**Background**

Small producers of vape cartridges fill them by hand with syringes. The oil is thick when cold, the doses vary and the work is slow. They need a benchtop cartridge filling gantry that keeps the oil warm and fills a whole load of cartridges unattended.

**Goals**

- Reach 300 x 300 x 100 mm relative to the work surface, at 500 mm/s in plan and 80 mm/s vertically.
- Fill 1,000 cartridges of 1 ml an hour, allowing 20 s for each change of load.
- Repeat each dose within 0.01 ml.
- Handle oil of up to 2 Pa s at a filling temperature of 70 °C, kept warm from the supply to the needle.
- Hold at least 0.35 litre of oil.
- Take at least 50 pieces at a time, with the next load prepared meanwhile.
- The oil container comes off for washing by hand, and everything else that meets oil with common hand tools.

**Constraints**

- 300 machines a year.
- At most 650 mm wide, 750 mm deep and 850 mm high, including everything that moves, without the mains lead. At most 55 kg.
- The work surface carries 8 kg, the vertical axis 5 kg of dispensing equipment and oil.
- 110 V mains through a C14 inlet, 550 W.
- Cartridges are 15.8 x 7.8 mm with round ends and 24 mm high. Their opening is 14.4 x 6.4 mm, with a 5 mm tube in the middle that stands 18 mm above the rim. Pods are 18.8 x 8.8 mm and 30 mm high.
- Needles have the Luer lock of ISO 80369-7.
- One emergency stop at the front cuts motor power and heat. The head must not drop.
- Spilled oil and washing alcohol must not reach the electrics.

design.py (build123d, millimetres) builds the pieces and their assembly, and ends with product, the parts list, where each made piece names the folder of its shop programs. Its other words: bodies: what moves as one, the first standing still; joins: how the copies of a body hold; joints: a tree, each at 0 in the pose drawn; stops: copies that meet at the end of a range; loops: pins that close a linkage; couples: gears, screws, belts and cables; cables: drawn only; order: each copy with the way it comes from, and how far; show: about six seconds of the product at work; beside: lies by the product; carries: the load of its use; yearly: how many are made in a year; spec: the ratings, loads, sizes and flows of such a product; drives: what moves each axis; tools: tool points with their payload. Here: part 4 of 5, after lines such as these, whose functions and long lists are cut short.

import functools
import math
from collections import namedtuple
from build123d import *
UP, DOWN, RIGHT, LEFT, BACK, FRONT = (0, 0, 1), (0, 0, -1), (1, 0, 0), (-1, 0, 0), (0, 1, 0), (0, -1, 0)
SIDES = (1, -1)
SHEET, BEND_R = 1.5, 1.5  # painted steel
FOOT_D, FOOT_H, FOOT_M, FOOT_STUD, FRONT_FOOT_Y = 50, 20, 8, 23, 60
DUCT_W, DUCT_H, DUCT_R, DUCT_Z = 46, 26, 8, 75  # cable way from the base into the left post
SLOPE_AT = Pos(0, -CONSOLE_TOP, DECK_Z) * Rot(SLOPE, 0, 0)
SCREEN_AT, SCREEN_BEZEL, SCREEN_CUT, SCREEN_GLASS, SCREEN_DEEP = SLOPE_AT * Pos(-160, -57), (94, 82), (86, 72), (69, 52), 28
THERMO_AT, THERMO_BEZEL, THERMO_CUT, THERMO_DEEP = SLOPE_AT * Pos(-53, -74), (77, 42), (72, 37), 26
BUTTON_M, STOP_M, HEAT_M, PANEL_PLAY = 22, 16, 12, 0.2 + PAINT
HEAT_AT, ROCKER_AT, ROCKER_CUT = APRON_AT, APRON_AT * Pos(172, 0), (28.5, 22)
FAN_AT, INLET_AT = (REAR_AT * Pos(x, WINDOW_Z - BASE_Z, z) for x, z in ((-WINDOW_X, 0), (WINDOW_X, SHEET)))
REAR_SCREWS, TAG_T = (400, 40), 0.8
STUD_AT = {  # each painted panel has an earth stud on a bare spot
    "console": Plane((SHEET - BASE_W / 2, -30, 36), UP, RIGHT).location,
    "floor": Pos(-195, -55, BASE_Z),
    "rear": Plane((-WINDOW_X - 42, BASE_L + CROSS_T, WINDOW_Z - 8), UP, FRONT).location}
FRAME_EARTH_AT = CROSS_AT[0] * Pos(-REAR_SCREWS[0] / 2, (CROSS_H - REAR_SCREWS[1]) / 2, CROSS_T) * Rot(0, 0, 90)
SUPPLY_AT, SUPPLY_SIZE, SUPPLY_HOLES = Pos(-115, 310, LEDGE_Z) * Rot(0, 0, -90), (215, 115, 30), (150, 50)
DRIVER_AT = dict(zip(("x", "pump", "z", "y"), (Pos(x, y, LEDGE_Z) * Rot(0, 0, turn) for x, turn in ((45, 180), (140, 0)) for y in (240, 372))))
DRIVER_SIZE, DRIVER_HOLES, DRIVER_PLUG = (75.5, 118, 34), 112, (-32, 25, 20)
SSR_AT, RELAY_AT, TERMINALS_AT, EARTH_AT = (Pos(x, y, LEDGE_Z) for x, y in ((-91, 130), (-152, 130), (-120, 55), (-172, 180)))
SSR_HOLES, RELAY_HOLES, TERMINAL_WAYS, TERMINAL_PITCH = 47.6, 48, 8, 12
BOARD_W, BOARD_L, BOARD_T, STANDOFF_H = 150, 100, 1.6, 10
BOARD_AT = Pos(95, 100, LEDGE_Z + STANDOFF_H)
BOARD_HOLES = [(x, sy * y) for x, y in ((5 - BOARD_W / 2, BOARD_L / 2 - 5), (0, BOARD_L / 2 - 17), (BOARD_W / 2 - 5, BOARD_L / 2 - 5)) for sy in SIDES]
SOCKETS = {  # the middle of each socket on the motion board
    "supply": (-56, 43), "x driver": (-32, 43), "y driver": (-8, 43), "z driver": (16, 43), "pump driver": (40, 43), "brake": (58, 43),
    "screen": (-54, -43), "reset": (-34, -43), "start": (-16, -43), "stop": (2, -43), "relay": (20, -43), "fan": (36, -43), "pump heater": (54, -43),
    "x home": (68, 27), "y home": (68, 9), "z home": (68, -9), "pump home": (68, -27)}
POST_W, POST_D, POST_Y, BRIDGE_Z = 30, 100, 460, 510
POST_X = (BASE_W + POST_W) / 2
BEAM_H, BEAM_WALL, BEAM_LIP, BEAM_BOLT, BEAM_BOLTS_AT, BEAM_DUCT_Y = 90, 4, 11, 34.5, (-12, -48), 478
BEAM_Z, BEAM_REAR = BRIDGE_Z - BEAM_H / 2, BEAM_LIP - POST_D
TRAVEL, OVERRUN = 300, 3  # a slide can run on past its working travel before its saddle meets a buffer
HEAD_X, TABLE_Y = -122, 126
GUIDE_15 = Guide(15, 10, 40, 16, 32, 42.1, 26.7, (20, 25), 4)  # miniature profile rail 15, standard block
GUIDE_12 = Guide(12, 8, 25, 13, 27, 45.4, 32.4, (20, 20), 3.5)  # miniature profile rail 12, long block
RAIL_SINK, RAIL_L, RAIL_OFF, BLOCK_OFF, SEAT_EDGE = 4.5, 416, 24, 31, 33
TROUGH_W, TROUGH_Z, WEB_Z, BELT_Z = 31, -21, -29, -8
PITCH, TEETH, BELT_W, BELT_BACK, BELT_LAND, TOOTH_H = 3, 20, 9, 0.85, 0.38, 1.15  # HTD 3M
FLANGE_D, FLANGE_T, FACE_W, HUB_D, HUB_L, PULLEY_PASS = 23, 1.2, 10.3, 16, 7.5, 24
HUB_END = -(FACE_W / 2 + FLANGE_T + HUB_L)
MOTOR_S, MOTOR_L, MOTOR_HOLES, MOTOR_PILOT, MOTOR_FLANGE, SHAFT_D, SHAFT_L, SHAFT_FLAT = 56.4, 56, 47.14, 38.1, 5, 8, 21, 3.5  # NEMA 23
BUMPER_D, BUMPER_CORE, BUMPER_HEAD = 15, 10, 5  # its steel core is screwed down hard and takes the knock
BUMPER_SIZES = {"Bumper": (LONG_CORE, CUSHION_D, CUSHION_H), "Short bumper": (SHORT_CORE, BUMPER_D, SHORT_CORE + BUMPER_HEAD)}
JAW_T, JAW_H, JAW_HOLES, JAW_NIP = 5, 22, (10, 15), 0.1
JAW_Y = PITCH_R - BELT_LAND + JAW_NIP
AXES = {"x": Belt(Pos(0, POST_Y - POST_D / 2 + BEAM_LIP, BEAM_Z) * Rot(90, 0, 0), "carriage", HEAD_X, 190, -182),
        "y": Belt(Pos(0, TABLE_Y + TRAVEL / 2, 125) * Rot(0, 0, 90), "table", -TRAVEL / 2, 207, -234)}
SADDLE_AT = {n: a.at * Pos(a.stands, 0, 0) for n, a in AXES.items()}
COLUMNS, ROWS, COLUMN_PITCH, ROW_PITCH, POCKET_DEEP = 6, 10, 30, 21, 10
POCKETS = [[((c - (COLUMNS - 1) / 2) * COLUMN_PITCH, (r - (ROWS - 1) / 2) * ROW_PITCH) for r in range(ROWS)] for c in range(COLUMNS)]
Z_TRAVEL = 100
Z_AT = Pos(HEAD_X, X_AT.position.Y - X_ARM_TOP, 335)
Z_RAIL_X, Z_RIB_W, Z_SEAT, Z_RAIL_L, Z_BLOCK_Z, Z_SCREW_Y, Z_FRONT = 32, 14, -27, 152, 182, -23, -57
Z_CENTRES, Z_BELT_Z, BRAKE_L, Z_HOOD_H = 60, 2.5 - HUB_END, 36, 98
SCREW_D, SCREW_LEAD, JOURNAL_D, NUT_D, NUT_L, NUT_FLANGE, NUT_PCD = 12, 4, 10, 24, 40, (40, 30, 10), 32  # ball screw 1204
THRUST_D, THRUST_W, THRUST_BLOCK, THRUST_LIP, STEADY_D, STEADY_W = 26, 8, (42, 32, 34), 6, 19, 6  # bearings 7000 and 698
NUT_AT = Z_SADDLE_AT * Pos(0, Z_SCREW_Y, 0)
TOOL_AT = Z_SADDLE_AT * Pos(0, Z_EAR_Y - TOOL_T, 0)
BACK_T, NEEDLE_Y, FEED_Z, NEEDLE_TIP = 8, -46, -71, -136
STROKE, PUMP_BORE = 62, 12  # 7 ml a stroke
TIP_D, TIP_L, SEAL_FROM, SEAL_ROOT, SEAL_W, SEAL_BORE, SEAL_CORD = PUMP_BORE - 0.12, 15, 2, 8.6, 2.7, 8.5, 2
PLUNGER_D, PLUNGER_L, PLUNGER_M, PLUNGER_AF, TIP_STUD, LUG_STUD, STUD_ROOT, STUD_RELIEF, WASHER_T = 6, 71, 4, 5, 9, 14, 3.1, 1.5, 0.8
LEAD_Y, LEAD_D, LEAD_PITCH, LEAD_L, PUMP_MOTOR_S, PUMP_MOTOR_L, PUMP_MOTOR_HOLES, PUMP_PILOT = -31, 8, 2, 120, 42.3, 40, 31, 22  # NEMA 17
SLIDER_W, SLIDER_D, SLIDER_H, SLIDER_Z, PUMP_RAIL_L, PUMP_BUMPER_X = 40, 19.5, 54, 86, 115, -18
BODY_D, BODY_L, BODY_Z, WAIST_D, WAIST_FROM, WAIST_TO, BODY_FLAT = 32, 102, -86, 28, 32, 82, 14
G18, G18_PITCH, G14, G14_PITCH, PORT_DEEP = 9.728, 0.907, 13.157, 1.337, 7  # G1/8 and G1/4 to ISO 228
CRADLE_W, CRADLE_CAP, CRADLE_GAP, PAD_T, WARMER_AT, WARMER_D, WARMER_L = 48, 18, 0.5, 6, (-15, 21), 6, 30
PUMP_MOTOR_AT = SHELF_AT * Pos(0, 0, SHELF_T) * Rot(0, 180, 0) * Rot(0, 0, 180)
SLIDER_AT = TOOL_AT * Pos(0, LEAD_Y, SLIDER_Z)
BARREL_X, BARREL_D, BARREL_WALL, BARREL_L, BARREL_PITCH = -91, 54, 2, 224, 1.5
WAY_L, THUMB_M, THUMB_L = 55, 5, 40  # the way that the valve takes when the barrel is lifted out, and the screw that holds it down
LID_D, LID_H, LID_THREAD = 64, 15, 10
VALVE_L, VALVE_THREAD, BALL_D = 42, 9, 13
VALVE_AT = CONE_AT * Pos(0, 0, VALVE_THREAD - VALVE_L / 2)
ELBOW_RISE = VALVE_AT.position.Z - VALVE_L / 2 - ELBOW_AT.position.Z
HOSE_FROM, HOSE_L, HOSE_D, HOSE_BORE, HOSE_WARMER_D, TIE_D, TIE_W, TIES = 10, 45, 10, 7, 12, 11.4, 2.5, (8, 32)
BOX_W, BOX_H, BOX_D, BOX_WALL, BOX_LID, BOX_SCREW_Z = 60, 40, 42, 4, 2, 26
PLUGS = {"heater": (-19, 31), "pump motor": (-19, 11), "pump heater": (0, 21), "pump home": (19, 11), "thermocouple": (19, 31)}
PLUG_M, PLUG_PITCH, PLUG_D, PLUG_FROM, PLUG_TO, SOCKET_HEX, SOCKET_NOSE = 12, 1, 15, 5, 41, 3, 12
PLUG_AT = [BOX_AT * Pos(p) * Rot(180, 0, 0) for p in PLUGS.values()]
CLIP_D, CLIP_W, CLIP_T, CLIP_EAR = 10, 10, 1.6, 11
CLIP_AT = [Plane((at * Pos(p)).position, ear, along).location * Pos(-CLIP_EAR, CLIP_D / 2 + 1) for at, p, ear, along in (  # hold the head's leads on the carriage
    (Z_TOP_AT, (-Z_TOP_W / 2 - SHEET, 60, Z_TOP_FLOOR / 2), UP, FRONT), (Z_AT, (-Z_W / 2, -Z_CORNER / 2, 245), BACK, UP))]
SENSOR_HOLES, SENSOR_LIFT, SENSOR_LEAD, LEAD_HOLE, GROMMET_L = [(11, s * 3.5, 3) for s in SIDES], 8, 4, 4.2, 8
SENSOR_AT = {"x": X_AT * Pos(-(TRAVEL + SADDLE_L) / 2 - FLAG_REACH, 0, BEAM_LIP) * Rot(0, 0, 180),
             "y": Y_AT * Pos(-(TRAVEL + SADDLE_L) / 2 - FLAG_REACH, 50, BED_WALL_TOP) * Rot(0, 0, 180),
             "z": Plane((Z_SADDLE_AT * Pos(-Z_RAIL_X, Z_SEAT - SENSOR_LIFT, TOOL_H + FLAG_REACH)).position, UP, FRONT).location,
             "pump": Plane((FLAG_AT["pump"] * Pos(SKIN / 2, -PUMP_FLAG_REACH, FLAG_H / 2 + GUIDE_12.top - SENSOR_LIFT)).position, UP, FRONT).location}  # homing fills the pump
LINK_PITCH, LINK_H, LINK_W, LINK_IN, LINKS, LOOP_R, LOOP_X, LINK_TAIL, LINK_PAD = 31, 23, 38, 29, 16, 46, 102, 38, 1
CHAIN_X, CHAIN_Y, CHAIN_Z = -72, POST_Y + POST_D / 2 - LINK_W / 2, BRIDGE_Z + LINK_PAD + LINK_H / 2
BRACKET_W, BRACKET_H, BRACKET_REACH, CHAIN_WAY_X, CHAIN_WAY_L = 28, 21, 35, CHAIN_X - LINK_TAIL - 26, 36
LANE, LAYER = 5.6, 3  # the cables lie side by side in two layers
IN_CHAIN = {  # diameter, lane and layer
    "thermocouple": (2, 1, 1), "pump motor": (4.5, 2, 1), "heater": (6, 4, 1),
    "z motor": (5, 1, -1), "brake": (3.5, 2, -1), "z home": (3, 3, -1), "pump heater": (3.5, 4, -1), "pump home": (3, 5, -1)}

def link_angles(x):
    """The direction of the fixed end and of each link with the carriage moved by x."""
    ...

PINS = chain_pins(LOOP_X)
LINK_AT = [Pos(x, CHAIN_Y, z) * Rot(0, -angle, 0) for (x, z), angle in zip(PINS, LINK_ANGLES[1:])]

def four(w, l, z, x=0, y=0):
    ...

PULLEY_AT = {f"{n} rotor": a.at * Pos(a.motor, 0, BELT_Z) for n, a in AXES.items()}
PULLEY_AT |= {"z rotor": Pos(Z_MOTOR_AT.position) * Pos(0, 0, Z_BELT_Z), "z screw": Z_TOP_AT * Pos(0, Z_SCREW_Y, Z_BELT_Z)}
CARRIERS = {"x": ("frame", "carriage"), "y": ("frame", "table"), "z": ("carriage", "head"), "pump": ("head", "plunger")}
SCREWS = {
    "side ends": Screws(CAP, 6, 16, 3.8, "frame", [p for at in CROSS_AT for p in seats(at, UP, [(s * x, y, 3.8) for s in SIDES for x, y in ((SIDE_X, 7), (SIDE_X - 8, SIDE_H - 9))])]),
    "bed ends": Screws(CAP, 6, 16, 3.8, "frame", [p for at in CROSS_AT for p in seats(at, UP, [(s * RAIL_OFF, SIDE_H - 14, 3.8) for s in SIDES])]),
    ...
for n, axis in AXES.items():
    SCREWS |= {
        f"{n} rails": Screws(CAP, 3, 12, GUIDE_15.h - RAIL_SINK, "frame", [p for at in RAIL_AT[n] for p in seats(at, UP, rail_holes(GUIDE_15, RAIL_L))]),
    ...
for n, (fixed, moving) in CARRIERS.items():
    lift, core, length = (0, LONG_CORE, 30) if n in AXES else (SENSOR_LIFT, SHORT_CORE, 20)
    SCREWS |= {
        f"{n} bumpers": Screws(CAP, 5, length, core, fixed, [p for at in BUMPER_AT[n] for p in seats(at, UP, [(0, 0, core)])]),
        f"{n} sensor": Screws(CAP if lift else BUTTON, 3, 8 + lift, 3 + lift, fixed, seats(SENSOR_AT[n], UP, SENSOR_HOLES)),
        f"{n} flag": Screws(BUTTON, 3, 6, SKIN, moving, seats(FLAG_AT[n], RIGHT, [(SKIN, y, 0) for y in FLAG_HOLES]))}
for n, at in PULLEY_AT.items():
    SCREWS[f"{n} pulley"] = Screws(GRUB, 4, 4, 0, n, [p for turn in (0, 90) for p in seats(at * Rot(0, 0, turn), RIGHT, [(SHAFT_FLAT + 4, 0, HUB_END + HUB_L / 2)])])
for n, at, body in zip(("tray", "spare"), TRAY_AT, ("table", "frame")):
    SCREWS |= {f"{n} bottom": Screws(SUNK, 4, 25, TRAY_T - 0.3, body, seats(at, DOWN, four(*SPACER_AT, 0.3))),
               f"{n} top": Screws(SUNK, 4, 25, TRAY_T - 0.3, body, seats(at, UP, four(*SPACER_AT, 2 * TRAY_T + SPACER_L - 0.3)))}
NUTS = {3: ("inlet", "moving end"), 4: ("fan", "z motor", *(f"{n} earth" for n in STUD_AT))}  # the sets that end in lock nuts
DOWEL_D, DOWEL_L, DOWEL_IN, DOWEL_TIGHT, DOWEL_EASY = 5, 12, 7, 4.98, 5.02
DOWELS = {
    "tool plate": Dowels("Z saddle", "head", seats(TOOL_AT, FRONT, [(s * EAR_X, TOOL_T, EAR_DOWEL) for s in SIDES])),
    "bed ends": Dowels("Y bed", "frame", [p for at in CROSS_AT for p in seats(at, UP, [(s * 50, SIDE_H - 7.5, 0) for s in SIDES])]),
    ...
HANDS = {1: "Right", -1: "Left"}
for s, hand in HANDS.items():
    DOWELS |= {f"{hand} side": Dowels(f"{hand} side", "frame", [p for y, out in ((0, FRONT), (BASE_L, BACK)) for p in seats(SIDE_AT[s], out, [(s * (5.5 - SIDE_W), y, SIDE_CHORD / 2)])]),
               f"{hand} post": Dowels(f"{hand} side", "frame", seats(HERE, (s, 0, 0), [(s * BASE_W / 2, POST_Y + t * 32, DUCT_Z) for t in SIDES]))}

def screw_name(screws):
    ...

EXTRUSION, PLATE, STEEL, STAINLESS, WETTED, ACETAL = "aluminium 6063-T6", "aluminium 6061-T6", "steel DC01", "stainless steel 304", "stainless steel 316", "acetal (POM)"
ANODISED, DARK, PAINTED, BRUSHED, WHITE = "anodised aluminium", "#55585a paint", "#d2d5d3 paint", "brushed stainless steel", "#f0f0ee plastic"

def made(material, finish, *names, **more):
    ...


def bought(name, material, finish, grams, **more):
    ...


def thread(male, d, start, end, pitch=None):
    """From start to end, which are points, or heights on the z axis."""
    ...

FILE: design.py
def tapped(m, points, deep):
    return [thread(False, m, p, (p[0], p[1], p[2] - deep)) for p in points]


def rail_unit(rail, carriage, guide, length, kind, grams):
    name = f"profile rail and carriage miniature {guide.w}, {kind}, {length} long"
    return {rail: bought(name, "bearing steel", "ground steel", grams[0]),
            carriage: bought(name, "bearing steel", "ground steel", grams[1], threads=tapped(3, four(*guide.holes, guide.top), guide.deep))}


STEPPER = "stepper motor NEMA 23 x 56, 1.2 N m, 2.8 A"
Z_STEPPER = "stepper motor NEMA 23 x 56, 1.2 N m, 2.8 A, with power-off brake 1 N m, 24 V 5 W"
PUMP_STEPPER = "lead screw stepper motor 17 x 40, Tr8 x 2, 120 long, 0.42 N m, 1.7 A"
BALL_SCREW, THRUST_BEARING = "ball screw and nut 12 x 4, thread 262 long", "angular contact ball bearing 7000, 10 x 26 x 8"
CHAIN, VALVE, FOOT, NEEDLE = "drag chain 18 x 29, radius 46", "mini ball valve, male G1/4 with captive seal to female G1/4, wing handle", "machine foot 50 x 20, stud M8", "all-steel dispensing needle 16 gauge, Luer lock"
SCREEN, THERMO = "touchscreen 3.5 inch, 24 V 3 W, RS-485", "temperature controller 110 V 3 W, type K input, 12 V relay output, RS-485"
RESET, START = (f"push button 22 mm, {colour} light ring 24 V" for colour in ("red", "green"))
STOP, HEAT, ROCKER = "emergency stop 16 mm, latching, normally closed", "latching push switch 12 mm, 250 V 3 A", "lit rocker switch, two poles, 250 V 16 A"
DRIVER, FAN, CARTRIDGE = "stepper driver 24 V, 4.2 A peak, 24 V opto inputs", "fan 60 x 25, 24 V 2 W", "vape cartridge 1 ml"

PIECES = {
    **made(EXTRUSION, ANODISED, "Right side", "Left side", "Deck", "Right post", "Left post", "Beam", "X cover", "X saddle", "Y bed", "Y cover", "Y saddle",
           "Z housing", "Z cover", "Z saddle"),
    **made(PLATE, ANODISED, "Cross member", "Post sole", "X end block", "Idler slide", "Belt clamp", "Table", "Z top block", "Thrust block", "Thrust ring",
           "Tool plate", "Pump plate", "Motor shelf", "Pump cradle", "Cradle cap", "Barrel plate", "Upper holder", "Pump slider"),
    **made(PLATE, DARK, "Post cap", "Y end plate", "Z cap"),
    **made(STEEL, PAINTED, "Console", "Floor", "Rear panel", "Motor hatch", "Z lid", "Z motor hood", "Chain bracket"),
    **made("aluminium 5052-H32", "aluminium", "Electrical plate", "Plug box lid"),
    **made(EXTRUSION, "aluminium", "Plug box"),
    **made(PLATE, "aluminium", "Heater sleeve"),
    **made("phenolic laminate", "#6b4a2b plastic", "Cradle pad", "Lower holder"),
    **made(STAINLESS, BRUSHED, "Head cover", "Jacket", "Flag", "Pump flag"),
    **made("stainless steel 303", "stainless steel", "Tray spacer", "Idler pin"),
    **made(ACETAL, WHITE, "Side fence", "End fence", "Tray bottom", "Cartridge plate", "Pod plate"),
    **made("PVC", "#5b9bd0 plastic", "Slot strip"),
    **made("FR4", "green plastic", "Motion board"),
    **made(WETTED, "stainless steel", "Plunger", threads=[thread(True, PLUNGER_M, -STUD_RELIEF, -TIP_STUD), thread(True, PLUNGER_M, PLUNGER_L + STUD_RELIEF, PLUNGER_L + LUG_STUD)]),
    **made("PTFE", WHITE, "Plunger tip", threads=[thread(False, PLUNGER_M, TIP_L, TIP_L - TIP_STUD - 0.5)]),
    **made(WETTED, "stainless steel", "Pump body"),
    **made(WETTED, BRUSHED, "Barrel tube", threads=[thread(True, BARREL_D, BARREL_L - LID_THREAD - 1, BARREL_L - 1, BARREL_PITCH)]),
    **made(WETTED, BRUSHED, "Barrel lid", threads=[thread(False, BARREL_D, 0, LID_THREAD, BARREL_PITCH)]),
    **made(WETTED, BRUSHED, "Barrel cone"),
    "Foot": bought(FOOT, "rubber", "black rubber", 36),
    "Foot stud": bought(FOOT, "steel", "zinc steel", 39, threads=[thread(True, FOOT_M, 0, FOOT_STUD)]),
    **rail_unit("Long rail", "Long rail block", GUIDE_15, RAIL_L, "standard", (443, 59)),
    **rail_unit("Z rail", "Z rail block", GUIDE_12, Z_RAIL_L, "long", (94, 54)),
    **rail_unit("Pump rail", "Pump rail block", GUIDE_12, PUMP_RAIL_L, "long", (70, 54)),
    "Axis motor": bought(STEPPER, "laminated steel", "black paint", 680),
    "Axis motor shaft": bought(STEPPER, "steel", "bright steel", 26),
    "Z motor": bought(Z_STEPPER, "laminated steel", "black paint", 680),
    "Z brake": bought(Z_STEPPER, "steel", "black paint", 380),
    "Z motor shaft": bought(Z_STEPPER, "steel", "bright steel", 26),
    "Pump motor": bought(PUMP_STEPPER, "laminated steel", "black paint", 274, threads=tapped(3, four(PUMP_MOTOR_HOLES, PUMP_MOTOR_HOLES, 0), 4.5)),
    "Lead screw": bought(PUMP_STEPPER, STAINLESS, "rolled steel", 45),
    "Lead nut": bought(PUMP_STEPPER, "brass", "brass", 12),
    "Pulley": bought("timing pulley HTD 3M, 20 teeth, 9 mm belt, bore 8", "aluminium 6061", "aluminium", 10,
                     threads=[thread(False, 4, *[(x * d / 2, y * d / 2, HUB_END + HUB_L / 2) for d in (SHAFT_D, HUB_D)]) for x, y in ((1, 0), (0, 1))]),
    "Idler": bought("toothed idler HTD 3M, 20 teeth, 9 mm belt, bore 11", "aluminium 6061", "aluminium", 6),
    **{f"Idler {ring} ring": {"bought": "BEARING 685"} for ring in ("inner", "outer")},
    **{f"Steady {ring} ring": {"bought": "BEARING 698"} for ring in ("inner", "outer")},
    **{f"Thrust {ring} ring": bought(THRUST_BEARING, "bearing steel", "ground steel", grams) for ring, grams in (("inner", 6), ("outer", 14))},
    **{f"{n} belt": bought(f"timing belt round-tooth 3 mm, 9 wide, endless, {2 * centres + PITCH * TEETH} long", "rubber", "black rubber", round(centres / 22), flexible=True)
       for n, centres in [(n.upper(), a.motor - a.idler) for n, a in AXES.items()] + [("Z", Z_CENTRES)]},
    "Ball screw": bought(BALL_SCREW, "bearing steel", "bright steel", 255, threads=[thread(True, JOURNAL_D, 2 * THRUST_W - 1, THRUST_BLOCK[2] - THRUST_LIP, 1)]),
    "Ball nut": bought(BALL_SCREW, "bearing steel", "grey steel", 137),
    "Lock nut": bought("self-locking bearing nut M10 x 1", "steel", "black steel", 9, threads=[thread(False, JOURNAL_D, 0, 8, 1)]),
    **{name + part: bought(f"stop buffer {d} x {h}, bonded to a steel sleeve {BUMPER_CORE} x {core} for M5", material, finish, round(per_mm * core, 1))
       for name, (core, d, h) in BUMPER_SIZES.items()
       for part, material, finish, per_mm in (("", "rubber", "black rubber", 0.2), (" core", "steel", "zinc steel", 0.44))},
    "Home sensor": bought("slotted photoelectric sensor 24 V, NPN, with lead", "PBT", "black plastic", 2),
    "Buffer ring": bought("buffer ring 22 x 32 x 9, self-adhesive", "rubber", "black rubber", 4.5),
    "Belt jaw": bought("toothed clamp plate HTD 3M, 19 x 22 x 5, tapped M3", "aluminium 6061", "aluminium", 4.5,
                       threads=[thread(False, 3, (x, JAW_Y, z), (x, JAW_Y - JAW_T, z)) for x, z, _ in four(*JAW_HOLES, 0, y=BELT_Z)]),
    "Dowel": {"bought": f"ISO2338 {DOWEL_D}x{DOWEL_L}"},
    "Deck seal": bought("closed-cell NBR foam tape 8 x 3, self-adhesive", "foam", "black rubber", 2),
    "Sensor spacer": bought("spacer sleeve 3.2 x 6 x 8", "aluminium", "aluminium", 0.4),
    **{f"Chain {part}": bought(CHAIN, "PA6", "#3c3f42 plastic", 9) for part in ("fixed end", "link", "moving end")},
    "Cable clamp": bought(CHAIN, "rubber", "black rubber", 3),
    "Edge grommet": bought("edge grommet 36 x 29", "rubber", "black rubber", 0.8),
    "Lead grommet": bought("sleeve grommet 3 x 4.5 x 8", "rubber", "black rubber", 0.08),
    "Duct grommet": bought("edge grommet 46 x 26", "rubber", "black rubber", 1),
    "Hood grommet": bought("push-in grommet, bore 8, hole 12", "rubber", "black rubber", 0.8),
    "Box grommet": bought("sleeve grommet 8 x 10 x 8", "silicone", "black rubber", 0.3),
    # Each pair has a coding of its own, so that no plug fits another's socket; the heater's earth pin leads
    "Head socket": bought("circular panel connector M12, coded, 250 V 4 A", "brass", "nickel", 10, threads=[thread(True, PLUG_M, *z, PLUG_PITCH) for z in ((0, -BOX_WALL), (SOCKET_HEX, SOCKET_NOSE))]),
    "Head plug": bought("circular cable connector M12 with cord grip, coded, 250 V 4 A", "zinc", "nickel", 15, threads=[thread(False, PLUG_M, PLUG_FROM, SOCKET_NOSE, PLUG_PITCH)]),
    "Thumb screw": bought("knurled thumb screw M5 x 40, with collar, head 20 x 11.5", STAINLESS, "stainless steel", 20, threads=[thread(True, THUMB_M, 0, -THUMB_L)]),
    "Lead clip": bought("cable P-clip 10, for M4", "PA6", "black plastic", 0.7),
    **{f"Nut M{m}": {"bought": f"ISO10511 M{m}"} for m in NUTS},
    "Plunger seal": {"bought": f"ORING {SEAL_BORE}x{SEAL_CORD}", "material": "rubber FKM", "finish": "black rubber"},
    "Plunger washer": {"bought": f"ISO7089 M{PLUNGER_M}", "finish": "stainless steel"},
    "Plunger nut": {"bought": f"ISO10511 M{PLUNGER_M}", "finish": "stainless steel"},
    "Pump warmer": bought("self-regulating cartridge heater 6 x 30, 24 V 30 W, 70 C", STAINLESS, "stainless steel", 5),
    # The pipe threads are parallel and seat on their faces, which fixes the heights; the barrel turns to clock the valve, and the elbow swivels
    "Inlet valve": bought("check valve G1/8 with captive seal, opens at 0.05 bar, hose tail 7", WETTED, "stainless steel", 29, threads=[thread(True, G18, 0, 1 - PORT_DEEP, G18_PITCH)]),
    "Outlet valve": bought("check valve G1/8 with captive seal, opens at 0.5 bar, Luer lock outlet", WETTED, "stainless steel", 18, threads=[thread(True, G18, 0, PORT_DEEP - 1, G18_PITCH)]),
    "Needle hub": bought(NEEDLE, WETTED, "blackened steel", 1.3),
    "Needle": bought(NEEDLE, WETTED, "stainless steel", 0.25),
    "Vent": bought("breather vent G1/8", WETTED, "stainless steel", 17, threads=[thread(True, G18, 0, -5, G18_PITCH)]),
    "Barrel heater": bought("silicone heating wrap 110 V 120 W, self-adhesive", "silicone", "#b5452c rubber", 36),
    "Lagging": bought("glass-fibre felt 2.5 mm, self-adhesive", "felt", "white felt", 9),
    "Thermal cut-out": bought("thermal cut-out 250 V 5 A, 110 C", "ceramic", "white plastic", 2),
    "Thermocouple": bought("thermocouple type K, probe 3 x 40", STAINLESS, "stainless steel", 2),
    "Ball valve": bought(VALVE, WETTED, "stainless steel", 52, threads=[thread(male, G14, s * VALVE_L / 2, s * (VALVE_L / 2 - VALVE_THREAD), G14_PITCH) for male, s in ((True, 1), (False, -1))]),
    "Valve handle": bought(VALVE, WETTED, "#1f62c4 paint", 14),
    "Elbow": bought("swivel hose elbow G1/4 with captive seal and knurled stem, tail 7", WETTED, "stainless steel", 30, threads=[thread(True, G14, ELBOW_RISE, ELBOW_RISE + VALVE_THREAD - 0.5, G14_PITCH)]),
    "Feed hose": bought("food-grade hose 7 x 10", "silicone", "white rubber", 2.2),
    "Hose warmer": bought("self-regulating heating sleeve 10 x 12 x 45, 24 V 6 W, 70 C", "silicone", "black rubber", 2.5),
    "Hose clip": bought("releasable hose tie 2.5 wide", "PA6", "white plastic", 0.2),
    "Touchscreen": bought(SCREEN, "ABS", "#6e7275 plastic", 170),
    "Touchscreen glass": bought(SCREEN, "glass", "#7fd0ea plastic", 13),
    "Temperature controller": bought(THERMO, "ABS", "#55585a plastic", 85),
    "Temperature display": bought(THERMO, "acrylic", "#2e3234 plastic", 0.6),
    "Temperature keys": bought(THERMO, "PET", "#c8c23a plastic", 0.2),
    "Reset button": bought(RESET, STAINLESS, "stainless steel", 38, threads=[thread(True, BUTTON_M, 0, -14, 1)]),
    "Reset light": bought(RESET, "PC", "#d8433a plastic", 0.3),
    "Start button": bought(START, STAINLESS, "stainless steel", 38, threads=[thread(True, BUTTON_M, 0, -14, 1)]),
    "Start light": bought(START, "PC", "#2fa580 plastic", 0.3),
    "Stop button": bought(STOP, STAINLESS, "stainless steel", 28, threads=[thread(True, STOP_M, 0, -10, 1)]),
    "Stop head": bought(STOP, "aluminium", "#b3151b paint", 15),
    "Heating switch": bought(HEAT, STAINLESS, "stainless steel", 9, threads=[thread(True, HEAT_M, 0, -14, 1)]),
    **{name: bought(f"panel nut M{m} x 1", "brass", "nickel", round(m / 5, 1), threads=[thread(False, m, -SHEET, -SHEET - 3, 1)])
       for name, m in (("Button nut", BUTTON_M), ("Stop nut", STOP_M), ("Heating switch nut", HEAT_M))},

    "Power switch": bought(ROCKER, "PA6", "black plastic", 12),
    "Power rocker": bought(ROCKER, "PC", "#d3222a plastic", 2),
    "Mains inlet": bought("mains inlet C14 with filter and 6.3 A fuse, 250 V", "PA6", "black plastic", 42),
    "Fan": bought(FAN, "PBT", "black plastic", 32),
    "Fan rotor": bought(FAN, "PBT", "black plastic", 24),
    "Power supply": bought("enclosed power supply 110 V to 24 V, 14.6 A, 350 W", "aluminium", "aluminium", 760, threads=tapped(4, four(*SUPPLY_HOLES, 0), -4)),
    "Stepper driver": bought(DRIVER, "aluminium", "black paint", 230),
    "Driver plugs": bought(DRIVER, "PA6", "green plastic", 18),
    "Heater relay": bought("solid state relay 250 V 10 A, input 3 to 32 V", "PBT", "black plastic", 95),
    "Stop relay": bought("power relay, two poles 25 A, 120 A inrush, coil 24 V 2 W", "PBT", "black plastic", 68),
    "Terminal strip": bought("barrier terminal strip, 8 ways, 250 V 25 A", "PA6", "black plastic", 70),
    "Earth tag": bought("earth tag 4.3, blade 6.3", "brass", "tin", 0.8),
    "Standoff": bought("hexagon standoff M3 x 10, female both ends", "brass", "brass", 1.6, threads=[thread(False, 3, 0, -STANDOFF_H)]),
    "Cartridge tank": bought(CARTRIDGE, "copolyester", "clear", 1, prop=True),
    "Cartridge tube": bought(CARTRIDGE, STAINLESS, "chrome", 3.9, prop=True),
    **{f"{colour} pod": bought("vape pod 2 ml", "copolyester", f"{shade} plastic", 2, prop=True)
       for colour, shade in (("Amber", "#9a8a4a"), ("Blue", "#6f8399"), ("Black", "#45484c"), ("Red", "#c8343c"))},
    **{screw_name(s): {"bought": f"{s.head} M{s.m}x{s.length}", "finish": "stainless steel"} for s in SCREWS.values()},
}


# ---- Bodies and joins
def each(name, first, last=None):
    return [f"{name}-{k}" for k in range(first, (last or first) + 1)]


def one(*names):
    return [f"{name}-1" for name in names]


def screw_copies(name):
    names = list(SCREWS)
    before = sum(len(SCREWS[other].seats) for other in names[:names.index(name)] if SCREWS[other][:3] == SCREWS[name][:3])
    return each(screw_name(SCREWS[name]), before + 1, before + len(SCREWS[name].seats))


def nut_copies(name):
    m = SCREWS[name].m
    before = sum(len(SCREWS[other].seats) for other in NUTS[m][:NUTS[m].index(name)])
    return each(f"Nut M{m}", before + 1, before + len(SCREWS[name].seats))


def dowel_copies(name):
    before = sum(len(DOWELS[other].seats) for other in list(DOWELS)[:list(DOWELS).index(name)])
    return each("Dowel", before + 1, before + len(DOWELS[name].seats))


CARTRIDGES = 3 * ROWS
PODS = one("Amber pod", "Red pod") + each("Blue pod", 1, 2) + each("Black pod", 1, 2)
SPARE = each("Tray bottom", 2) + one("Pod plate") + each("Tray spacer", 5, 8) + screw_copies("spare bottom") + screw_copies("spare top")
BODIES = {
    "frame": one("Y bed"),
    "carriage": one("X saddle", "Belt clamp", "Belt jaw", "Flag", "Z housing", "Z cover", "Z cap", "Z top block", "Z lid", "Z motor hood", "Thrust block", "Thrust ring",
                    "Steady outer ring", "Z motor", "Z brake", "Z belt", "Buffer ring", "Chain bracket", "Chain moving end")
    + each("Long rail block", 1, 4) + each("Thrust outer ring", 1, 2) + each("Z rail", 1, 2) + each("Short bumper", 1, 2) + each("Home sensor", 3) + each("Sensor spacer", 1, 2)
    + each("Short bumper core", 1, 2) + each("Cable clamp", 2) + each("Lead grommet", 3) + one("Hood grommet") + each("Lead clip", 1, 2),
    "table": one("Y saddle", "Table", "Tray bottom", "Cartridge plate") + each("Long rail block", 5, 8) + each("Belt clamp", 2) + each("Belt jaw", 2) + each("Flag", 2) + each("Side fence", 1, 2)
    + each("End fence", 1, 2) + each("Tray spacer", 1, 4) + each("Cartridge tank", 1, CARTRIDGES) + each("Cartridge tube", 1, CARTRIDGES),
    "head": one("Z saddle", "Ball nut", "Tool plate", "Pump plate", "Head cover", "Motor shelf", "Pump motor", "Pump rail", "Pump body", "Cradle pad", "Pump cradle",
                "Cradle cap", "Pump warmer", "Inlet valve", "Outlet valve", "Needle hub", "Needle", "Barrel plate", "Lower holder", "Upper holder", "Jacket", "Barrel tube",
                "Barrel cone", "Barrel lid", "Vent", "Barrel heater", "Lagging", "Thermal cut-out", "Thermocouple", "Ball valve", "Elbow", "Feed hose", "Hose warmer",
                "Heater sleeve", "Thumb screw", "Plug box", "Plug box lid") + each("Box grommet", 1, 2)
    + each("Z rail block", 1, 2) + each("Flag", 3) + each("Short bumper", 3, 4) + each("Short bumper core", 3, 4) + each("Home sensor", 4) + each("Sensor spacer", 3, 4)
    + each("Hose clip", 1, 2) + each("Earth tag", 2) + each("Earth tag", 7) + each("Lead grommet", 4) + each("Head socket", 1, len(PLUGS)) + each("Head plug", 1, len(PLUGS)),
    "plunger": one("Pump rail block", "Pump slider", "Lead nut", "Plunger", "Plunger tip", "Plunger seal", "Plunger nut", "Pump flag") + each("Plunger washer", 1, 3),
    **{f"{n} rotor": each("Axis motor shaft", k) + each("Pulley", k) for k, n in enumerate(AXES, 1)},
    **{f"{n} idler": each("Idler", k) + each("Idler outer ring", 2 * k - 1, 2 * k) for k, n in enumerate(AXES, 1)},
    "z rotor": one("Z motor shaft") + each("Pulley", 3),
    "z screw": one("Ball screw", "Lock nut", "Steady inner ring") + each("Thrust inner ring", 1, 2) + each("Pulley", 4),
    "pump rotor": one("Lead screw"),
    "valve handle": one("Valve handle"),
    **{f"link {k}": each("Chain link", k) for k in range(1, LINKS + 1)},
}
for name, screws in SCREWS.items():
    BODIES[screws.body] += screw_copies(name) + (nut_copies(name) if name in NUTS.get(screws.m, ()) else [])
for name, dowels in DOWELS.items():
    BODIES[dowels.body] += dowel_copies(name)

JOINS = [
    *[[f"Slot strip-{k}", f"{side} side-1", "snap"] for k, side in enumerate(("Right", "Left"), 1)],
    *[[f"{device}-1", "Console-1", "snap"] for device in ("Touchscreen", "Temperature controller", "Power switch")],
    *[[f"Idler pin-{k}", f"Idler slide-{k}", "press"] for k in (1, 2)],
    *[[f"Idler outer ring-{k}", f"Idler-{(k + 1) // 2}", "press"] for k in (1, 2, 3, 4)],
    ["Steady inner ring-1", "Ball screw-1", "press"],
    ["Barrel cone-1", "Barrel tube-1", "weld"],
    ["Heater sleeve-1", "Upper holder-1", "glue"],  # with silicone sealant
    ["Lagging-1", "Barrel heater-1", "glue"],
    *[[f"{part}-1", "Heater sleeve-1", "glue"] for part in ("Barrel heater", "Thermal cut-out", "Thermocouple")],  # cut-out and probe are bound on with glass tape
    ["Buffer ring-1", "Thrust block-1", "glue"],
    *[[f"Deck seal-{k}", f"{lip}-1", "glue"] for k, lip in enumerate(("Right side", "Left side", "Y bed", "Y bed"), 1)],
    *[[dowel, f"{dowels.host}-1", "press"] for name, dowels in DOWELS.items() for dowel in dowel_copies(name)],
    ["Needle hub-1", "Outlet valve-1", "press"],  # the lock's thread draws it onto the cone, and its lugs carry the oil's push
    *[[f"Hose clip-{k}", "Hose warmer-1", "clamp"] for k in (1, 2)],
    ["Hose warmer-1", "Feed hose-1", "press"],
    ["Feed hose-1", "Elbow-1", "press"],
    ["Feed hose-1", "Inlet valve-1", "press"],
    *[[f"Lead grommet-{k}", f"{wall}-1", "press"] for k, wall in enumerate(("Left post", "Y bed", "Z housing", "Pump plate"), 1)],
    *[[grommet, f"{wall}-1", "press"] for grommet, wall in (("Edge grommet-1", "Beam"), ("Duct grommet-1", "Left side"), ("Duct grommet-2", "Left post"))],
    ["Hood grommet-1", "Z motor hood-1", "snap"],
    *[[f"Box grommet-{k}", f"{wall}-1", "press"] for k, wall in enumerate(("Plug box", "Barrel plate"), 1)],
    ["Tray bottom-1", "Table-1", "rests"],
    *[[tank, "Cartridge plate-1", "rests"] for tank in each("Cartridge tank", 1, CARTRIDGES)],
    *[[pod, "Pod plate-1", "rests"] for pod in PODS],
]


# ---- Motion
def joint(name, kind, on, moves, at, axis, **more):
    return {"name": name, "type": kind, "on": on, "moves": moves, "at": list(at.position), "axis": list(axis), **more}


def bends(x):
    """How far each link is turned against the one before, with the carriage moved by x."""
    angles = link_angles(x)
    return [b - a for a, b in zip(angles, angles[1:])]


RANGES = {"x": [-TRAVEL / 2 - OVERRUN - HEAD_X, TRAVEL / 2 + OVERRUN - HEAD_X], "y": [-OVERRUN, TRAVEL + OVERRUN], "z": [-Z_TRAVEL - OVERRUN, OVERRUN], "pump": [-STROKE, OVERRUN]}
JOINTS = [
    joint("x", "slide", *CARRIERS["x"], SADDLE_AT["x"], RIGHT, range=RANGES["x"]),
    joint("y", "slide", *CARRIERS["y"], SADDLE_AT["y"], BACK, range=RANGES["y"]),
    joint("z", "slide", *CARRIERS["z"], NUT_AT, UP, range=RANGES["z"]),
    joint("pump", "slide", *CARRIERS["pump"], SLIDER_AT, UP, range=RANGES["pump"]),
    *[joint(f"{n} {wheel}", "hinge", "frame", f"{n} {wheel}", a.at * Pos(x, 0, BELT_Z), Plane(a.at).z_dir) for n, a in AXES.items() for wheel, x in (("rotor", a.motor), ("idler", a.idler))],
    *[joint(n, "hinge", "carriage", n, PULLEY_AT[n], UP) for n in ("z screw", "z rotor")],
    joint("pump rotor", "hinge", "head", "pump rotor", PUMP_MOTOR_AT, UP),
    joint("valve", "hinge", "head", "valve handle", VALVE_AT, LEFT, range=[0, 90], holds_by=one("Valve handle", "Ball valve")),
    *[joint(f"chain {k}", "hinge", f"link {k - 1}" if k > 1 else "frame", f"link {k}", at, FRONT, range=[-bend - 0.5 * (k > 1), 41 - bend], limp=True)
      for k, (at, bend) in enumerate(zip(LINK_AT, bends(0)), 1)],
]
BUMPERS = {"x": each("Bumper", 1, 4), "y": each("Bumper", 5, 8), "z": each("Short bumper", 1, 2), "pump": each("Short bumper", 3, 4)}
STOPS = [{"joint": n, "at": at, "between": [f"{saddle}-1", bumper]} for n, saddle, bumpers in
         (("x", "X saddle", BUMPERS["x"]), ("y", "Y saddle", BUMPERS["y"]), ("z", "Z saddle", ["Buffer ring-1", BUMPERS["z"][0]]), ("pump", "Pump slider", BUMPERS["pump"]))
         for at, bumper in zip(RANGES[n][::-1], bumpers)]
COUPLES = [
    *[couple for k, n in enumerate(AXES, 1) for couple in (
        {"follows": f"{n} rotor", "drive": n, "ratio": -360 / (PITCH * TEETH), "between": [f"Pulley-{k}", f"Belt clamp-{k}"], "belt": f"{n.upper()} belt-1"},
        {"follows": f"{n} idler", "drive": f"{n} rotor", "between": [f"Idler-{k}", f"Pulley-{k}"], "belt": f"{n.upper()} belt-1"})],
    {"follows": "z screw", "drive": "z", "ratio": -360 / SCREW_LEAD, "between": one("Ball screw", "Ball nut"), "unit": True},
    {"follows": "z rotor", "drive": "z screw", "between": each("Pulley", 3, 4), "belt": "Z belt-1"},
    {"follows": "pump rotor", "drive": "pump", "ratio": -360 / LEAD_PITCH, "between": one("Lead screw", "Lead nut"), "unit": True},
]
DRIVES = [
    # Rated: what the motor gives at top speed (0.57, 0.35 and 0.21 N m); peak: at low speed. The ball screw passes 90 %, the lead screw 30 %.
    *[{"joint": n, "by": [f"Axis motor-{k}", f"Axis motor shaft-{k}"], "rated": 60, "peak": 100, "speed": 500} for k, n in enumerate(AXES, 1)],
    {"joint": "z", "by": one("Z motor", "Z motor shaft"), "rated": 500, "peak": 1000, "speed": 80, "brake": True},
    {"joint": "pump", "by": one("Pump motor", "Lead screw"), "rated": 200, "peak": 300, "speed": 20},
]
NEEDLE_AT = (TOOL_AT * Pos(0, NEEDLE_Y, NEEDLE_TIP)).position
DOSE = round(1000 / (math.pi * PUMP_BORE**2 / 4), 2)  # the stroke for 1 ml
DIP, HOP, BESIDE_TUBE = -86, -55, 5  # the needle in the tank; just over the tubes; off the tank's middle


def go(seconds, **move):
    """A step of the show. The chain follows the carriage; the two links in the middle of its loop find their own place."""
    if "x" in move:
        move |= {f"chain {k}": round(now - drawn, 2) for k, (now, drawn) in enumerate(zip(bends(move["x"]), bends(0)), 1) if k not in (9, 10)}
    return {"move": move, "seconds": seconds}


def fill(count, column, row):
    x, y = POCKETS[column][row]
    return [go(0.2, x=x + BESIDE_TUBE - NEEDLE_AT.X, y=NEEDLE_AT.Y - TABLE_Y - y), go(0.4, z=DIP), go(1.2, z=DIP + 8, pump=-count * DOSE), go(0.3, z=HOP)]


SHOW = [go(0.7, x=26, y=200, z=HOP), *[step for count, pocket in enumerate(((0, 0), (1, 0), (1, 1)), 1) for step in fill(count, *pocket)], go(0.7, y=0, z=0)]


# ---- Order of assembly
def put(names, way=None, travel=30, **more):
    names = [names] if isinstance(names, str) else names
    names = [n if n[0] == "@" or n[-1].isdigit() else f"{n}-1" for n in names]
    return {"put": names, **({"from": [round(c, 4) + 0 for c in way], "travel": travel} if way else {}), **more}


def group(name, *steps):
    return {"group": name, "steps": list(steps)}


def screw_in(*names, part=slice(None)):
    """A step for each direction that these sets of screws come from."""
    steps = []
    for name in names:
        ways = {}
        for copy, seat in list(zip(screw_copies(name), SCREWS[name].seats))[part]:
            ways.setdefault(tuple(round(c, 4) for c in Plane(seat).z_dir), []).append(copy)
        steps += [put(screws, way, SCREWS[name].length + 10) for way, screws in ways.items()]
    return steps


def bolt(*names):
    """Screws, then their nuts from behind."""
    return [step for name in names for step in (*screw_in(name), put(nut_copies(name), -Plane(SCREWS[name].seats[0]).z_dir, 15))]


def pin(*names):
    """A step for each direction that these sets of dowels come from."""
    ways = {}
    for name in names:
        for copy, seat in zip(dowel_copies(name), DOWELS[name].seats):
            ways.setdefault(tuple(round(c, 4) for c in Plane(seat).z_dir), []).append(copy)
    return [put(dowels, way, 45) for way, dowels in ways.items()]


def earth_stud(n):
    screw, nut = bolt(f"{n} earth")
    return [screw, put(f"Earth tag-{4 + list(STUD_AT).index(n)}", Plane(STUD_AT[n]).z_dir, 10), nut]


def stops(n, out):
    return [*[put([bumper, bumper.replace("-", " core-")], out) for bumper in BUMPERS[n]], *screw_in(f"{n} bumpers")]


def belt_axis(n, k):
    """The rails, drive and saddle of axis n, the k-th of its kind, on its beam or bed."""
    plane = Plane(AXES[n].at)
    out, along, across, saddle = plane.z_dir, plane.x_dir, plane.y_dir, f"{n.upper()} saddle"
    return [
        put(each("Long rail", 2 * k - 1, 2 * k), out), *screw_in(f"{n} rails"),
        group(f"{n} motor", put([f"Axis motor-{k}", f"Axis motor shaft-{k}"]), put(f"Pulley-{k}", out), *screw_in(f"{n} rotor pulley")),
        put(f"@{n} motor", -out, 110), *screw_in(f"{n} motor"),
        group(f"{n} idler", put(f"Idler-{k}"), *[put([f"Idler inner ring-{b}", f"Idler outer ring-{b}"], out) for b in (2 * k - 1, 2 * k)]),
        group(f"{n} tensioner", put(f"Idler slide-{k}"), put(f"Idler pin-{k}", out), put(f"@{n} idler", out), *screw_in(f"{n} idler")),
        put(f"@{n} tensioner", out, 50), put(each("Long rail block", 4 * k - 3, 4 * k), -along, 260), *stops(n, out),
        group(f"{n} belt", put(f"{n.upper()} belt"), put(f"Belt clamp-{k}", across), put(f"Belt jaw-{k}", -across, 8), *screw_in(f"{n} jaw")),
        put(f"@{n} belt", out), *screw_in(f"{n} lock"),  # with the idler slide pushed in, the slack belt is eased over the pulleys' flanges with its clamp on
        group(saddle, put(saddle), *pin({"x": "z housing", "y": "table"}[n]), put(f"Flag-{k}", -along), *screw_in(f"{n} flag")),
        put(f"@{saddle}", out, 50), *screw_in(f"{n} blocks", f"{n} clamp")]


def tray(n, k, top):
    return group(n, put(f"Tray bottom-{k}"), put(each("Tray spacer", 4 * k - 3, 4 * k), UP), *screw_in(f"{n} bottom"), put(top, UP), *screw_in(f"{n} top"))


PANEL = Plane(SLOPE_AT).z_dir
Z_UNIT = [
    put("Z housing", FRONT), *screw_in("z housing"), *pin("z cap", "z top"), put("Lead grommet-3", BACK, 10),
    put(each("Z rail", 1, 2), FRONT), *screw_in("z rails"), put(each("Z rail block", 1, 2), UP, 140),
    *stops("z", FRONT), put(each("Sensor spacer", 1, 2), FRONT), put("Home sensor-3", FRONT), *screw_in("z sensor"),
    group("z saddle", put("Z saddle"), *pin("tool plate"), put("Flag-3", UP), *screw_in("z flag")), put("@z saddle", FRONT, 60), *screw_in("z blocks"),
    group("ball screw", put(["Ball screw", "Ball nut"]), put(["Steady inner ring", "Steady outer ring"], DOWN)), put("@ball screw", DOWN, 330), *screw_in("ball nut"),
    put("Z cap", DOWN), *screw_in("z cap"), group("thrust block", put("Thrust block"), put("Buffer ring", DOWN)), put("@thrust block", UP, 60),
    *[put([f"Thrust inner ring-{k}", f"Thrust outer ring-{k}"], UP, 60) for k in (1, 2)],
    put("Lock nut", UP, 40), put("Thrust ring", UP, 40), put("Pulley-4", UP), *screw_in("z screw pulley"),
    group("z motor", put(["Z motor", "Z brake", "Z motor shaft"]), put("Pulley-3", UP), *screw_in("z rotor pulley")),
    group("z top", put("Z top block"), put("@z motor", DOWN), *bolt("z motor")), put("@z top", UP, 130), *screw_in("z top", "thrust block"), put("Z belt", in_place="wound"),
    put("Z lid", UP), *screw_in("z lid", "z lid tabs"), put("Z motor hood", BACK, 70), *screw_in("z hood"), put("Hood grommet", BACK, 6), put("Z cover", FRONT), *screw_in("z cover"),
    put(each("Lead clip", 1, 2), LEFT), *screw_in("hood clip", "housing clip"),
]
ORDER = [
    put("Y bed"), put("Lead grommet-2", DOWN, 10), put("Home sensor-2", UP), *screw_in("y sensor"), *belt_axis("y", 2),
    *pin("bed ends"), put("Cross member-1", FRONT), *screw_in("bed ends", part=slice(2)), *screw_in("y pull"),
    *[step for hand in HANDS.values() for step in (group(hand, put(f"{hand} side"), *pin(f"{hand} side")), put(f"@{hand}", BACK))],
    put("Cross member-2", BACK), *screw_in("bed ends", part=slice(2, 4)), *screw_in("side ends"), put("Duct grommet-1", RIGHT, 6), put(each("Slot strip", 1, 2), UP, 10),
    group("bridge", put("Beam"), *pin("beam"), *belt_axis("x", 1), put("Motor hatch", BACK), *screw_in("hatch"), put("Right post", RIGHT),
          group("left post", put("Left post"), put("Duct grommet-2", RIGHT, 6)), put("@left post", LEFT), *screw_in("beam", "x pull"),
          put("Lead grommet-1", FRONT, 10), put("Home sensor-1", LEFT), *screw_in("x sensor"), put(each("Post sole", 1, 2), DOWN), *screw_in("soles"), put(each("Post cap", 1, 2), UP), *screw_in("post caps"),
          put(each("X end block", 1, 2), FRONT), put("X cover", FRONT), *screw_in("x cover"), *Z_UNIT),
    put("@bridge", BACK, 210), *pin("Right post", "Left post"), *screw_in("posts"),
    group("head", put("Pump plate"), put("Pump rail", FRONT), *screw_in("pump rails"), put("Pump rail block", UP, 100), put("Tool plate", BACK), *screw_in("pump plate"),
          *stops("pump", FRONT), put("Lead grommet-4", BACK, 10), put(each("Sensor spacer", 3, 4), FRONT), put("Home sensor-4", FRONT), *screw_in("pump sensor"),
          group("slider", put("Pump slider"), put("Pump flag", RIGHT), *screw_in("pump flag"), put("Lead nut", UP), *screw_in("lead nut")),
          put("@slider", FRONT, 50), *screw_in("slider"),
          group("pump motor", put("Motor shelf"), put(["Pump motor", "Lead screw"], UP, 130), *screw_in("pump motor")), put("@pump motor", UP, 150), *screw_in("shelf"),
          put("Cradle pad", FRONT), group("cradle", put("Pump cradle"), put("Pump warmer", DOWN, 40), *screw_in("warmer")), put("@cradle", FRONT), *screw_in("cradle")),
    put("@head", FRONT), *screw_in("tool plate"),
    group("pump", put("Pump body"), put("Inlet valve", LEFT), put("Outlet valve", DOWN),
          group("plunger", put("Plunger"), put("Plunger washer-1", DOWN), put("Plunger tip", DOWN), put("Plunger seal", DOWN, 8), put("Plunger washer-2", UP)), put("@plunger", UP)),
    put("@pump", FRONT, 50), put("Cradle cap", FRONT), *screw_in("cradle cap"), put("Plunger washer-3", UP, 10), put("Plunger nut", UP, 10),
    put("Head cover", FRONT, 90), *screw_in("head cover"),
    group("hose", put("Feed hose"), put("Hose warmer", LEFT, 50), put(each("Hose clip", 1, 2), LEFT, 50)), put("@hose", LEFT),
    group("barrel stand", put("Heater sleeve"), put("Barrel heater", in_place="wound"), put(["Thermal cut-out", "Thermocouple", "Earth tag-7"], BACK), *screw_in("sleeve earth"),
          put("Lagging", in_place="wound"), put("Lower holder", DOWN), put("Upper holder", UP), put("Barrel plate", BACK), *screw_in("holders"),
          put(["Box grommet-2", "Earth tag-2"], BACK, 10), *screw_in("head earth"),
          group("plug box", put("Plug box"), put(each("Head socket", 1, len(PLUGS)), DOWN), put("Box grommet", RIGHT, 8)), put("@plug box", BACK), put("Plug box lid", BACK), *screw_in("plug box"),
          put("Jacket", FRONT, 80), *screw_in("jacket"),
          group("barrel", put("Barrel tube"), put("Barrel cone", DOWN), put(["Ball valve", "Valve handle"], DOWN), put("Elbow", DOWN), put("Barrel lid", UP), put("Vent", UP)),
          put("@barrel", UP, 220), put("Thumb screw", BACK, 50)),
    put("@barrel stand", LEFT, 40), *screw_in("barrel plate"), put(each("Head plug", 1, len(PLUGS)), DOWN, 15),
    put(["Needle hub", "Needle"], DOWN, 15, turn={"at": list(NEEDLE_AT), "axis": list(UP), "angle": 90}),
    put("Edge grommet", UP, 10), put("Chain fixed end", UP), *screw_in("fixed end"), put("Cable clamp-1", UP),
    group("chain end", put("Chain bracket"), put("Chain moving end", DOWN), *bolt("moving end"), put("Cable clamp-2", DOWN)),
    put("@chain end", BACK), *screw_in("chain bracket"),
    *[put(link, in_place="opened") for link in each("Chain link", 1, LINKS)],
    group("electrics", put("Electrical plate"), put("Power supply", UP), *screw_in("supply"), *[put([f"Stepper driver-{k}", f"Driver plugs-{k}"], UP) for k in (1, 2, 3, 4)],
          put(["Heater relay", "Stop relay", "Terminal strip", "Earth tag"], UP), *screw_in("drivers", "relays", "earth"),
          put(each("Standoff", 1, len(BOARD_HOLES)), UP), *screw_in("standoffs"), put("Motion board", UP), *screw_in("board")),
    put("@electrics", DOWN, 70), *screw_in("electrical plate"),
    put("Y end plate-1", FRONT), put("Y end plate-2", BACK), *screw_in("y end plates"), put("Y cover", UP), *screw_in("y cover"),
    group("rear panel", put("Rear panel"), put(["Fan", "Fan rotor"], FRONT), put("Mains inlet", BACK, 50), *bolt("fan", "inlet"), *earth_stud("rear")),
    put("@rear panel", BACK, 50), *screw_in("rear panel"),
    put(each("Deck seal", 1, 4), UP, 8),
    *[put(f"Deck-{k}", path=[[0, 0, 8], [15 * s, 0, 0], [0, 0, 30]]) for k, s in enumerate(SIDES, 1)], *screw_in("deck ends"),  # the wiring is done by now
    put("Earth tag-3", FRONT, 10), *screw_in("frame earth"),
    group("console", put("Console"), *earth_stud("console"),
          put(["Touchscreen", "Touchscreen glass"], PANEL, 40), put(["Temperature controller", "Temperature display", "Temperature keys"], PANEL, 40),
          *[put([f"{n} button", f"{n} {part}"], PANEL, 40) for n, part in (("Reset", "light"), ("Start", "light"), ("Stop", "head"))],
          put(each("Button nut", 1, 2) + ["Stop nut"], -PANEL, 35), put("Heating switch", FRONT), put("Heating switch nut", BACK), put(["Power switch", "Power rocker"], FRONT)),
    put("@console", FRONT), *screw_in("console"), group("floor", put("Floor"), *earth_stud("floor")), put("@floor", DOWN), *screw_in("floor"),
    *[put([f"Foot-{k}", f"Foot stud-{k}"], DOWN) for k in (1, 2, 3, 4)],
    put("Table", UP), *screw_in("table"), put(each("Side fence", 1, 2) + each("End fence", 1, 2), UP), *screw_in("side fences", "end fences"),
    tray("tray", 1, "Cartridge plate"), put("@tray", UP), *[put([f"Cartridge tank-{k}", f"Cartridge tube-{k}"], UP, 15) for k in range(1, CARTRIDGES + 1)],
    tray("spare", 2, "Pod plate"), put("@spare", UP), put(PODS, UP, 15),
]


# ---- Cables, inside the covers
def terminal(at, x, y, z, way=UP):
    """Where a lead ends, and the way that it leaves."""
    return (at * Pos(x, y, z)).position, (at * Pos(way)).position - at.position


def laid(body, d, *points):
    """A run of cable on one body, with its corners rounded."""
    points = [Vector(p) for p in points]
    ways = [(b - a).normalized() for a, b in zip(points, points[1:])]
    run = [(points[0], ways[0])]
    for corner, before, after in zip(points[1:], ways, ways[1:]):
        reach = BEND_RATIO * d * math.tan(math.radians(before.get_angle(after)) / 2)
        run += [(corner - before * reach, before), (corner + after * reach, after)] if reach > 0.5 else [(corner, after)]
    return [[body, [round(c, 2) for c in p], [round(c, 4) for c in way]] for p, way in run + [(points[-1], ways[-1])]]


def lead_out(end, d, z):
    point, way = end
    return [point, (point.X, point.Y, z) if abs(way.Z) > 0.9 else point + way * (5 * d)]


def wire(d, colour, start, end, z, *over):
    """From terminal to terminal inside the base, at height z, over these points (x, y)."""
    return {"d": d, "finish": f"{colour} plastic", "through": laid("frame", d, *lead_out(start, d, z), *[(x, y, z) for x, y in over], *lead_out(end, d, z)[::-1])}


def link(start, end, *over):
    """A short earth wire from tag to tag, over these points."""
    return {"d": 2.5, "finish": f"{EARTH} plastic", "through": laid("frame", 2.5, start[0], *over, end[0])}


def up_the_post(lane, layer):
    """From the base through the left post into the beam."""
    x, y, z = -POST_X - 3.5 + layer * LAYER, (lane - 2.5) * LANE, layer * LAYER
    return [(x, POST_Y + y, DUCT_Z + z), (x, POST_Y + y, 130), (x, BEAM_DUCT_Y + y, 400), (x, BEAM_DUCT_Y + y, BEAM_Z - z), (-205, BEAM_DUCT_Y + y, BEAM_Z - z)]


def trunk(d, start, lane, layer, z, over, turn, *onward):
    """Joins the trunk to the post at x = turn."""
    entry = (turn, POST_Y + (lane - 2.5) * LANE, DUCT_Z + layer * LAYER)
    return laid("frame", d, *lead_out(start, d, z), *[(x, y, z) for x, y in over], entry, *onward)


def chained(name, start, z, over, turn, carriage, head=()):
    """Up the post and through the chain, then over these points of the carriage and of the head."""
    d, lane, layer = IN_CHAIN[name]
    y, rise = CHAIN_Y + (lane - 3) * LANE, -layer * LAYER
    through = trunk(d, start, lane, layer, z, over, turn, *up_the_post(lane, layer), (-170, y, BEAM_Z + rise),
                    (CHAIN_WAY_X - rise, y, BEAM_Z + rise), (CHAIN_WAY_X - rise, y, CHAIN_Z + rise), (CHAIN_X - LINK_PITCH / 2, y, CHAIN_Z + rise))
    for k, at in enumerate(LINK_AT, 1):
        point, way = terminal(at, LINK_PITCH / 2, y - CHAIN_Y, rise, RIGHT)
        through.append([f"link {k}", [round(c, 2) for c in point], [round(c, 4) for c in way]])
    level = PINS[-1][1] - rise
    through += laid("carriage", d, (PINS[-1][0] - LINK_PITCH / 2, y, level), (carriage[0], y, level), *carriage[1:])
    return {"d": d, "finish": "black rubber", "through": through + (laid("head", d, *head) if head else [])}


def on_head(*points):
    return [(TOOL_AT * Pos(p)).position for p in points]


def on_z(*points):
    return [(Z_AT * Pos(p)).position for p in points]


def slung(name, low):
    """The points on carriage and head of a lead that passes both clips and hangs down to z = low, in a loop that rolls with Z's travel, before it rises to its plug."""
    up, out = IN_CLIP[name]
    hood, housing = ((at * Pos(way * up, out)).position for at, way in zip(CLIP_AT, (1, -1)))
    plug = (PLUG_AT[list(PLUGS).index(name)] * Pos(0, 0, PLUG_TO)).position
    x, y, low = housing.X, housing.Y, TOOL_AT.position.Z + low
    carriage = [hood.X, hood + Vector(BACK) * 6, hood + Vector(FRONT) * 22, (x, Z_AT.position.Y + 10, hood.Z), (x, y, hood.Z), housing + Vector(DOWN) * CLIP_W]
    return carriage, [(x, y, low + 25), (x, y, low), (plug.X, plug.Y, low), plug]


def in_head(d, finish, *points):
    return {"d": d, "finish": finish, "through": laid("head", d, *on_head(*points))}


IN_CLIP = {"heater": (2, 0.6), "pump motor": (-2.6, -1.1), "pump heater": (-2, 2.6), "pump home": (-0.1, -3.5), "thermocouple": (2.3, -3.1)}
BEND_RATIO, EARTH = 3.2, "#9ac43a"
ON_BOARD = {name: terminal(BOARD_AT, x, y, BOARD_T) for name, (x, y) in SOCKETS.items()}
ON_DRIVER = {n: {name: terminal(at, DRIVER_PLUG[0], y, DRIVER_PLUG[2]) for name, y in (("step", -DRIVER_PLUG[1]), ("supply", DRIVER_PLUG[1] - 10), ("motor", DRIVER_PLUG[1] + 8))}
             for n, at in DRIVER_AT.items()}
ON_INLET = {name: terminal(INLET_AT, x, y, -36, DOWN) for name, x, y in (("live", -7, 0), ("neutral", 7, 0), ("earth", 0, 9))}
ON_ROCKER = [terminal(ROCKER_AT, x, y, -17, DOWN) for y in (5, -3) for x in (-6, 6)]
ON_STRIP = {name: [terminal(TERMINALS_AT, TERMINAL_PITCH * (2 * k + x - 3), y, 12) for x in (-0.5, 0.5) for y in (-7, 7)] for k, name in enumerate(("live", "neutral", "heater", "earth"))}
ON_SUPPLY = [terminal(SUPPLY_AT, SUPPLY_SIZE[0] / 2 - 8, 9.5 * k - 38, 18) for k in range(9)]
ON_RELAY = [terminal(RELAY_AT, x, y, 32) for y in (-12, 0, 12) for x in (-12, 0, 12)]
ON_HEATER_RELAY = [terminal(SSR_AT, x, y, 23) for x, y in ((-20, -14), (-20, 14), (20, 0))]
ON_THERMO = [terminal(THERMO_AT, x, 10, -THERMO_DEEP, DOWN) for x in (-30, -20, -10, 0, 20)]
ON_HEAT = [terminal(HEAT_AT, x, 0, -22, DOWN) for x in (-2, 2)]
ON_TAG = {name: terminal(at, 13, 0, TAG_T) for name, at in (STUD_AT | {"plate": EARTH_AT, "frame": FRAME_EARTH_AT}).items()}
Y_LEAD, X_LEAD, Z_LEAD = (terminal(SENSOR_AT[n], SENSOR_LEAD, 0, 0, DOWN) for n in ("y", "x", "z"))
CABLES = [
    # Mains: inlet, switch, strip, supply and earth
    wire(2.5, "brown", ON_INLET["live"], ON_ROCKER[0], 76, (140, 250), (120, -30)),
    wire(2.5, "blue", ON_INLET["neutral"], ON_ROCKER[1], 92, (25, 410), (170, 15), (175, -15)),
    wire(2.5, EARTH, ON_INLET["earth"], ON_STRIP["earth"][1], 68, (-140, 440)),
    wire(2.5, "brown", ON_ROCKER[2], ON_STRIP["live"][0], 56, (-80, -15)),
    wire(2.5, "blue", ON_ROCKER[3], ON_STRIP["neutral"][2], 67, (110, -5)),
    wire(2.5, EARTH, ON_STRIP["earth"][0], ON_TAG["plate"], 56, (-127.5, 95), (-127.5, 165)),
    wire(2.5, "brown", ON_STRIP["live"][1], ON_SUPPLY[0], 62, (-180, 125)),
    wire(2.5, "blue", ON_STRIP["neutral"][1], ON_SUPPLY[1], 61, (-125, 160)),
    wire(2.5, EARTH, ON_STRIP["earth"][2], ON_SUPPLY[2], 61),
    wire(2.5, EARTH, terminal(EARTH_AT, 8, 0, TAG_T), ON_TAG["console"], 56, (-190, 75), (-175, -25)),
    link(ON_INLET["earth"], ON_TAG["rear"], (-127, 484, 84), (-169, 484, 80)),
    link(ON_TAG["console"], ON_TAG["frame"], (-200, -30, 49), (-200, -30, 68)),
    link(ON_TAG["console"], ON_TAG["floor"], (-205, -30, 45), (-182, -55, 36)),
    # Heating
    wire(2.5, "brown", ON_STRIP["live"][2], ON_HEAT[0], 66, (-75, -10)),
    wire(2.5, "brown", ON_HEAT[1], ON_THERMO[3], 51, (-20, -60)),
    wire(2.5, "blue", ON_STRIP["neutral"][0], ON_THERMO[2], 71, (-75, -25)),
    wire(2.5, "brown", ON_HEAT[1], ON_RELAY[0], 75, (-85, -15), (-140, 30)),
    wire(2.5, "brown", ON_RELAY[2], ON_HEATER_RELAY[0], 80),
    wire(3.5, "grey", ON_THERMO[1], ON_HEATER_RELAY[2], 75, (-80, -5)),
    wire(2.5, "brown", ON_HEATER_RELAY[1], ON_STRIP["heater"][1], 86),
    # The heater's sheathed cable takes its neutral and earth from the ways on either side
    chained("heater", ON_STRIP["heater"][3], 104, [(-110, 430)], -165, *slung("heater", -16)),
    chained("thermocouple", ON_THERMO[0], 77, [(-115, -20)], -145, *slung("thermocouple", -4)),
    chained("pump heater", ON_BOARD["pump heater"], 92, [(-120, 485)], -165, *slung("pump heater", -4)),
    wire(3, "grey", ON_THERMO[4], terminal(SCREEN_AT, 10, 15, -SCREEN_DEEP, DOWN), 52, (-80, -30)),
    # From the head's sockets onward
    in_head(2, "brown rubber", (-115, 31, 100), (-115, 31, 114), (-104, 12, 114), (-104, -13, 114), (-97, -14.5, 98), (-97.2, -16, 82)),
    in_head(2, "blue rubber", (-111, 33, 100), (-111, 33, 112), (-101.5, 12, 112), (-101.5, -13, 112), (-103, -15, 98), (-104, -19.8, 84)),
    in_head(2, f"{EARTH} rubber", (-112, 28, 100), (-112, 28, 124), (-87, 14, 123), (-87, TAG_T, 123)),
    in_head(2, f"{EARTH} rubber", (-87, TAG_T, 119), (-87, 13, 119), (-101.5, 13, 116.5), (-101.5, -12, 116.5), (-91, -13.2, 109)),
    in_head(2, "white rubber", (-97.2, -16, 62), (-97.2, -16, 52), (-104, -19.8, 44)),
    in_head(2, "white rubber", (-75, 31, 100), (-75, 31, 114), (-99.3, 12, 114), (-99.3, -10.5, 114), (-83.2, -10.5, 98), (-83.2, -17, 88), (-83.2, -17, 77)),
    in_head(3.5, "black rubber", (-94, 21, 100), (-94, 21, 113), (-78, 10, 111), (-46, 10, 111), (-46, 10, 150), (-78, 8, 212), (-72, -14, 208), (-46, -27, 146), (-46, -27, -68),
            *[(WARMER_AT[0], NEEDLE_Y + WARMER_AT[1], z) for z in (-68, BODY_Z + WAIST_FROM)]),

    in_head(3, "black rubber", (WARMER_AT[0], NEEDLE_Y + WARMER_AT[1], BODY_Z + WAIST_FROM), (WARMER_AT[0], NEEDLE_Y + WARMER_AT[1], FEED_Z), (-39, -30, FEED_Z), (-39, NEEDLE_Y + HOSE_WARMER_D / 2, FEED_Z)),
    in_head(4, "black rubber", (-113, 11, 100), (-113, 11, 122), (-80, 8.3, 108), (-40, 8.3, 108), (-14, 6, 150), (-14, 6, 214), (-14, LEAD_Y + PUMP_MOTOR_S / 2, 214)),
    in_head(3, "black rubber", (-75, 11, 100), (-72, 12, 108), (-52, 12, 108), (-36, 11, 103), (10, 10, 130),
            (20.5, 10, 157), (20.5, -BACK_T - SENSOR_LIFT, 157)),
    # 24 V
    wire(5, "grey", ON_SUPPLY[8], ON_BOARD["supply"], 70),
    wire(5, "grey", ON_SUPPLY[5], ON_RELAY[6], 95),
    wire(4, "grey", ON_RELAY[8], ON_DRIVER["x"]["supply"], 80),
    wire(4, "grey", ON_RELAY[7], ON_DRIVER["y"]["supply"], 89),
    wire(4, "grey", ON_RELAY[5], ON_DRIVER["z"]["supply"], 85),
    wire(4, "grey", ON_RELAY[4], ON_DRIVER["pump"]["supply"], 80),
    wire(3, "grey", ON_BOARD["relay"], ON_RELAY[1], 81),
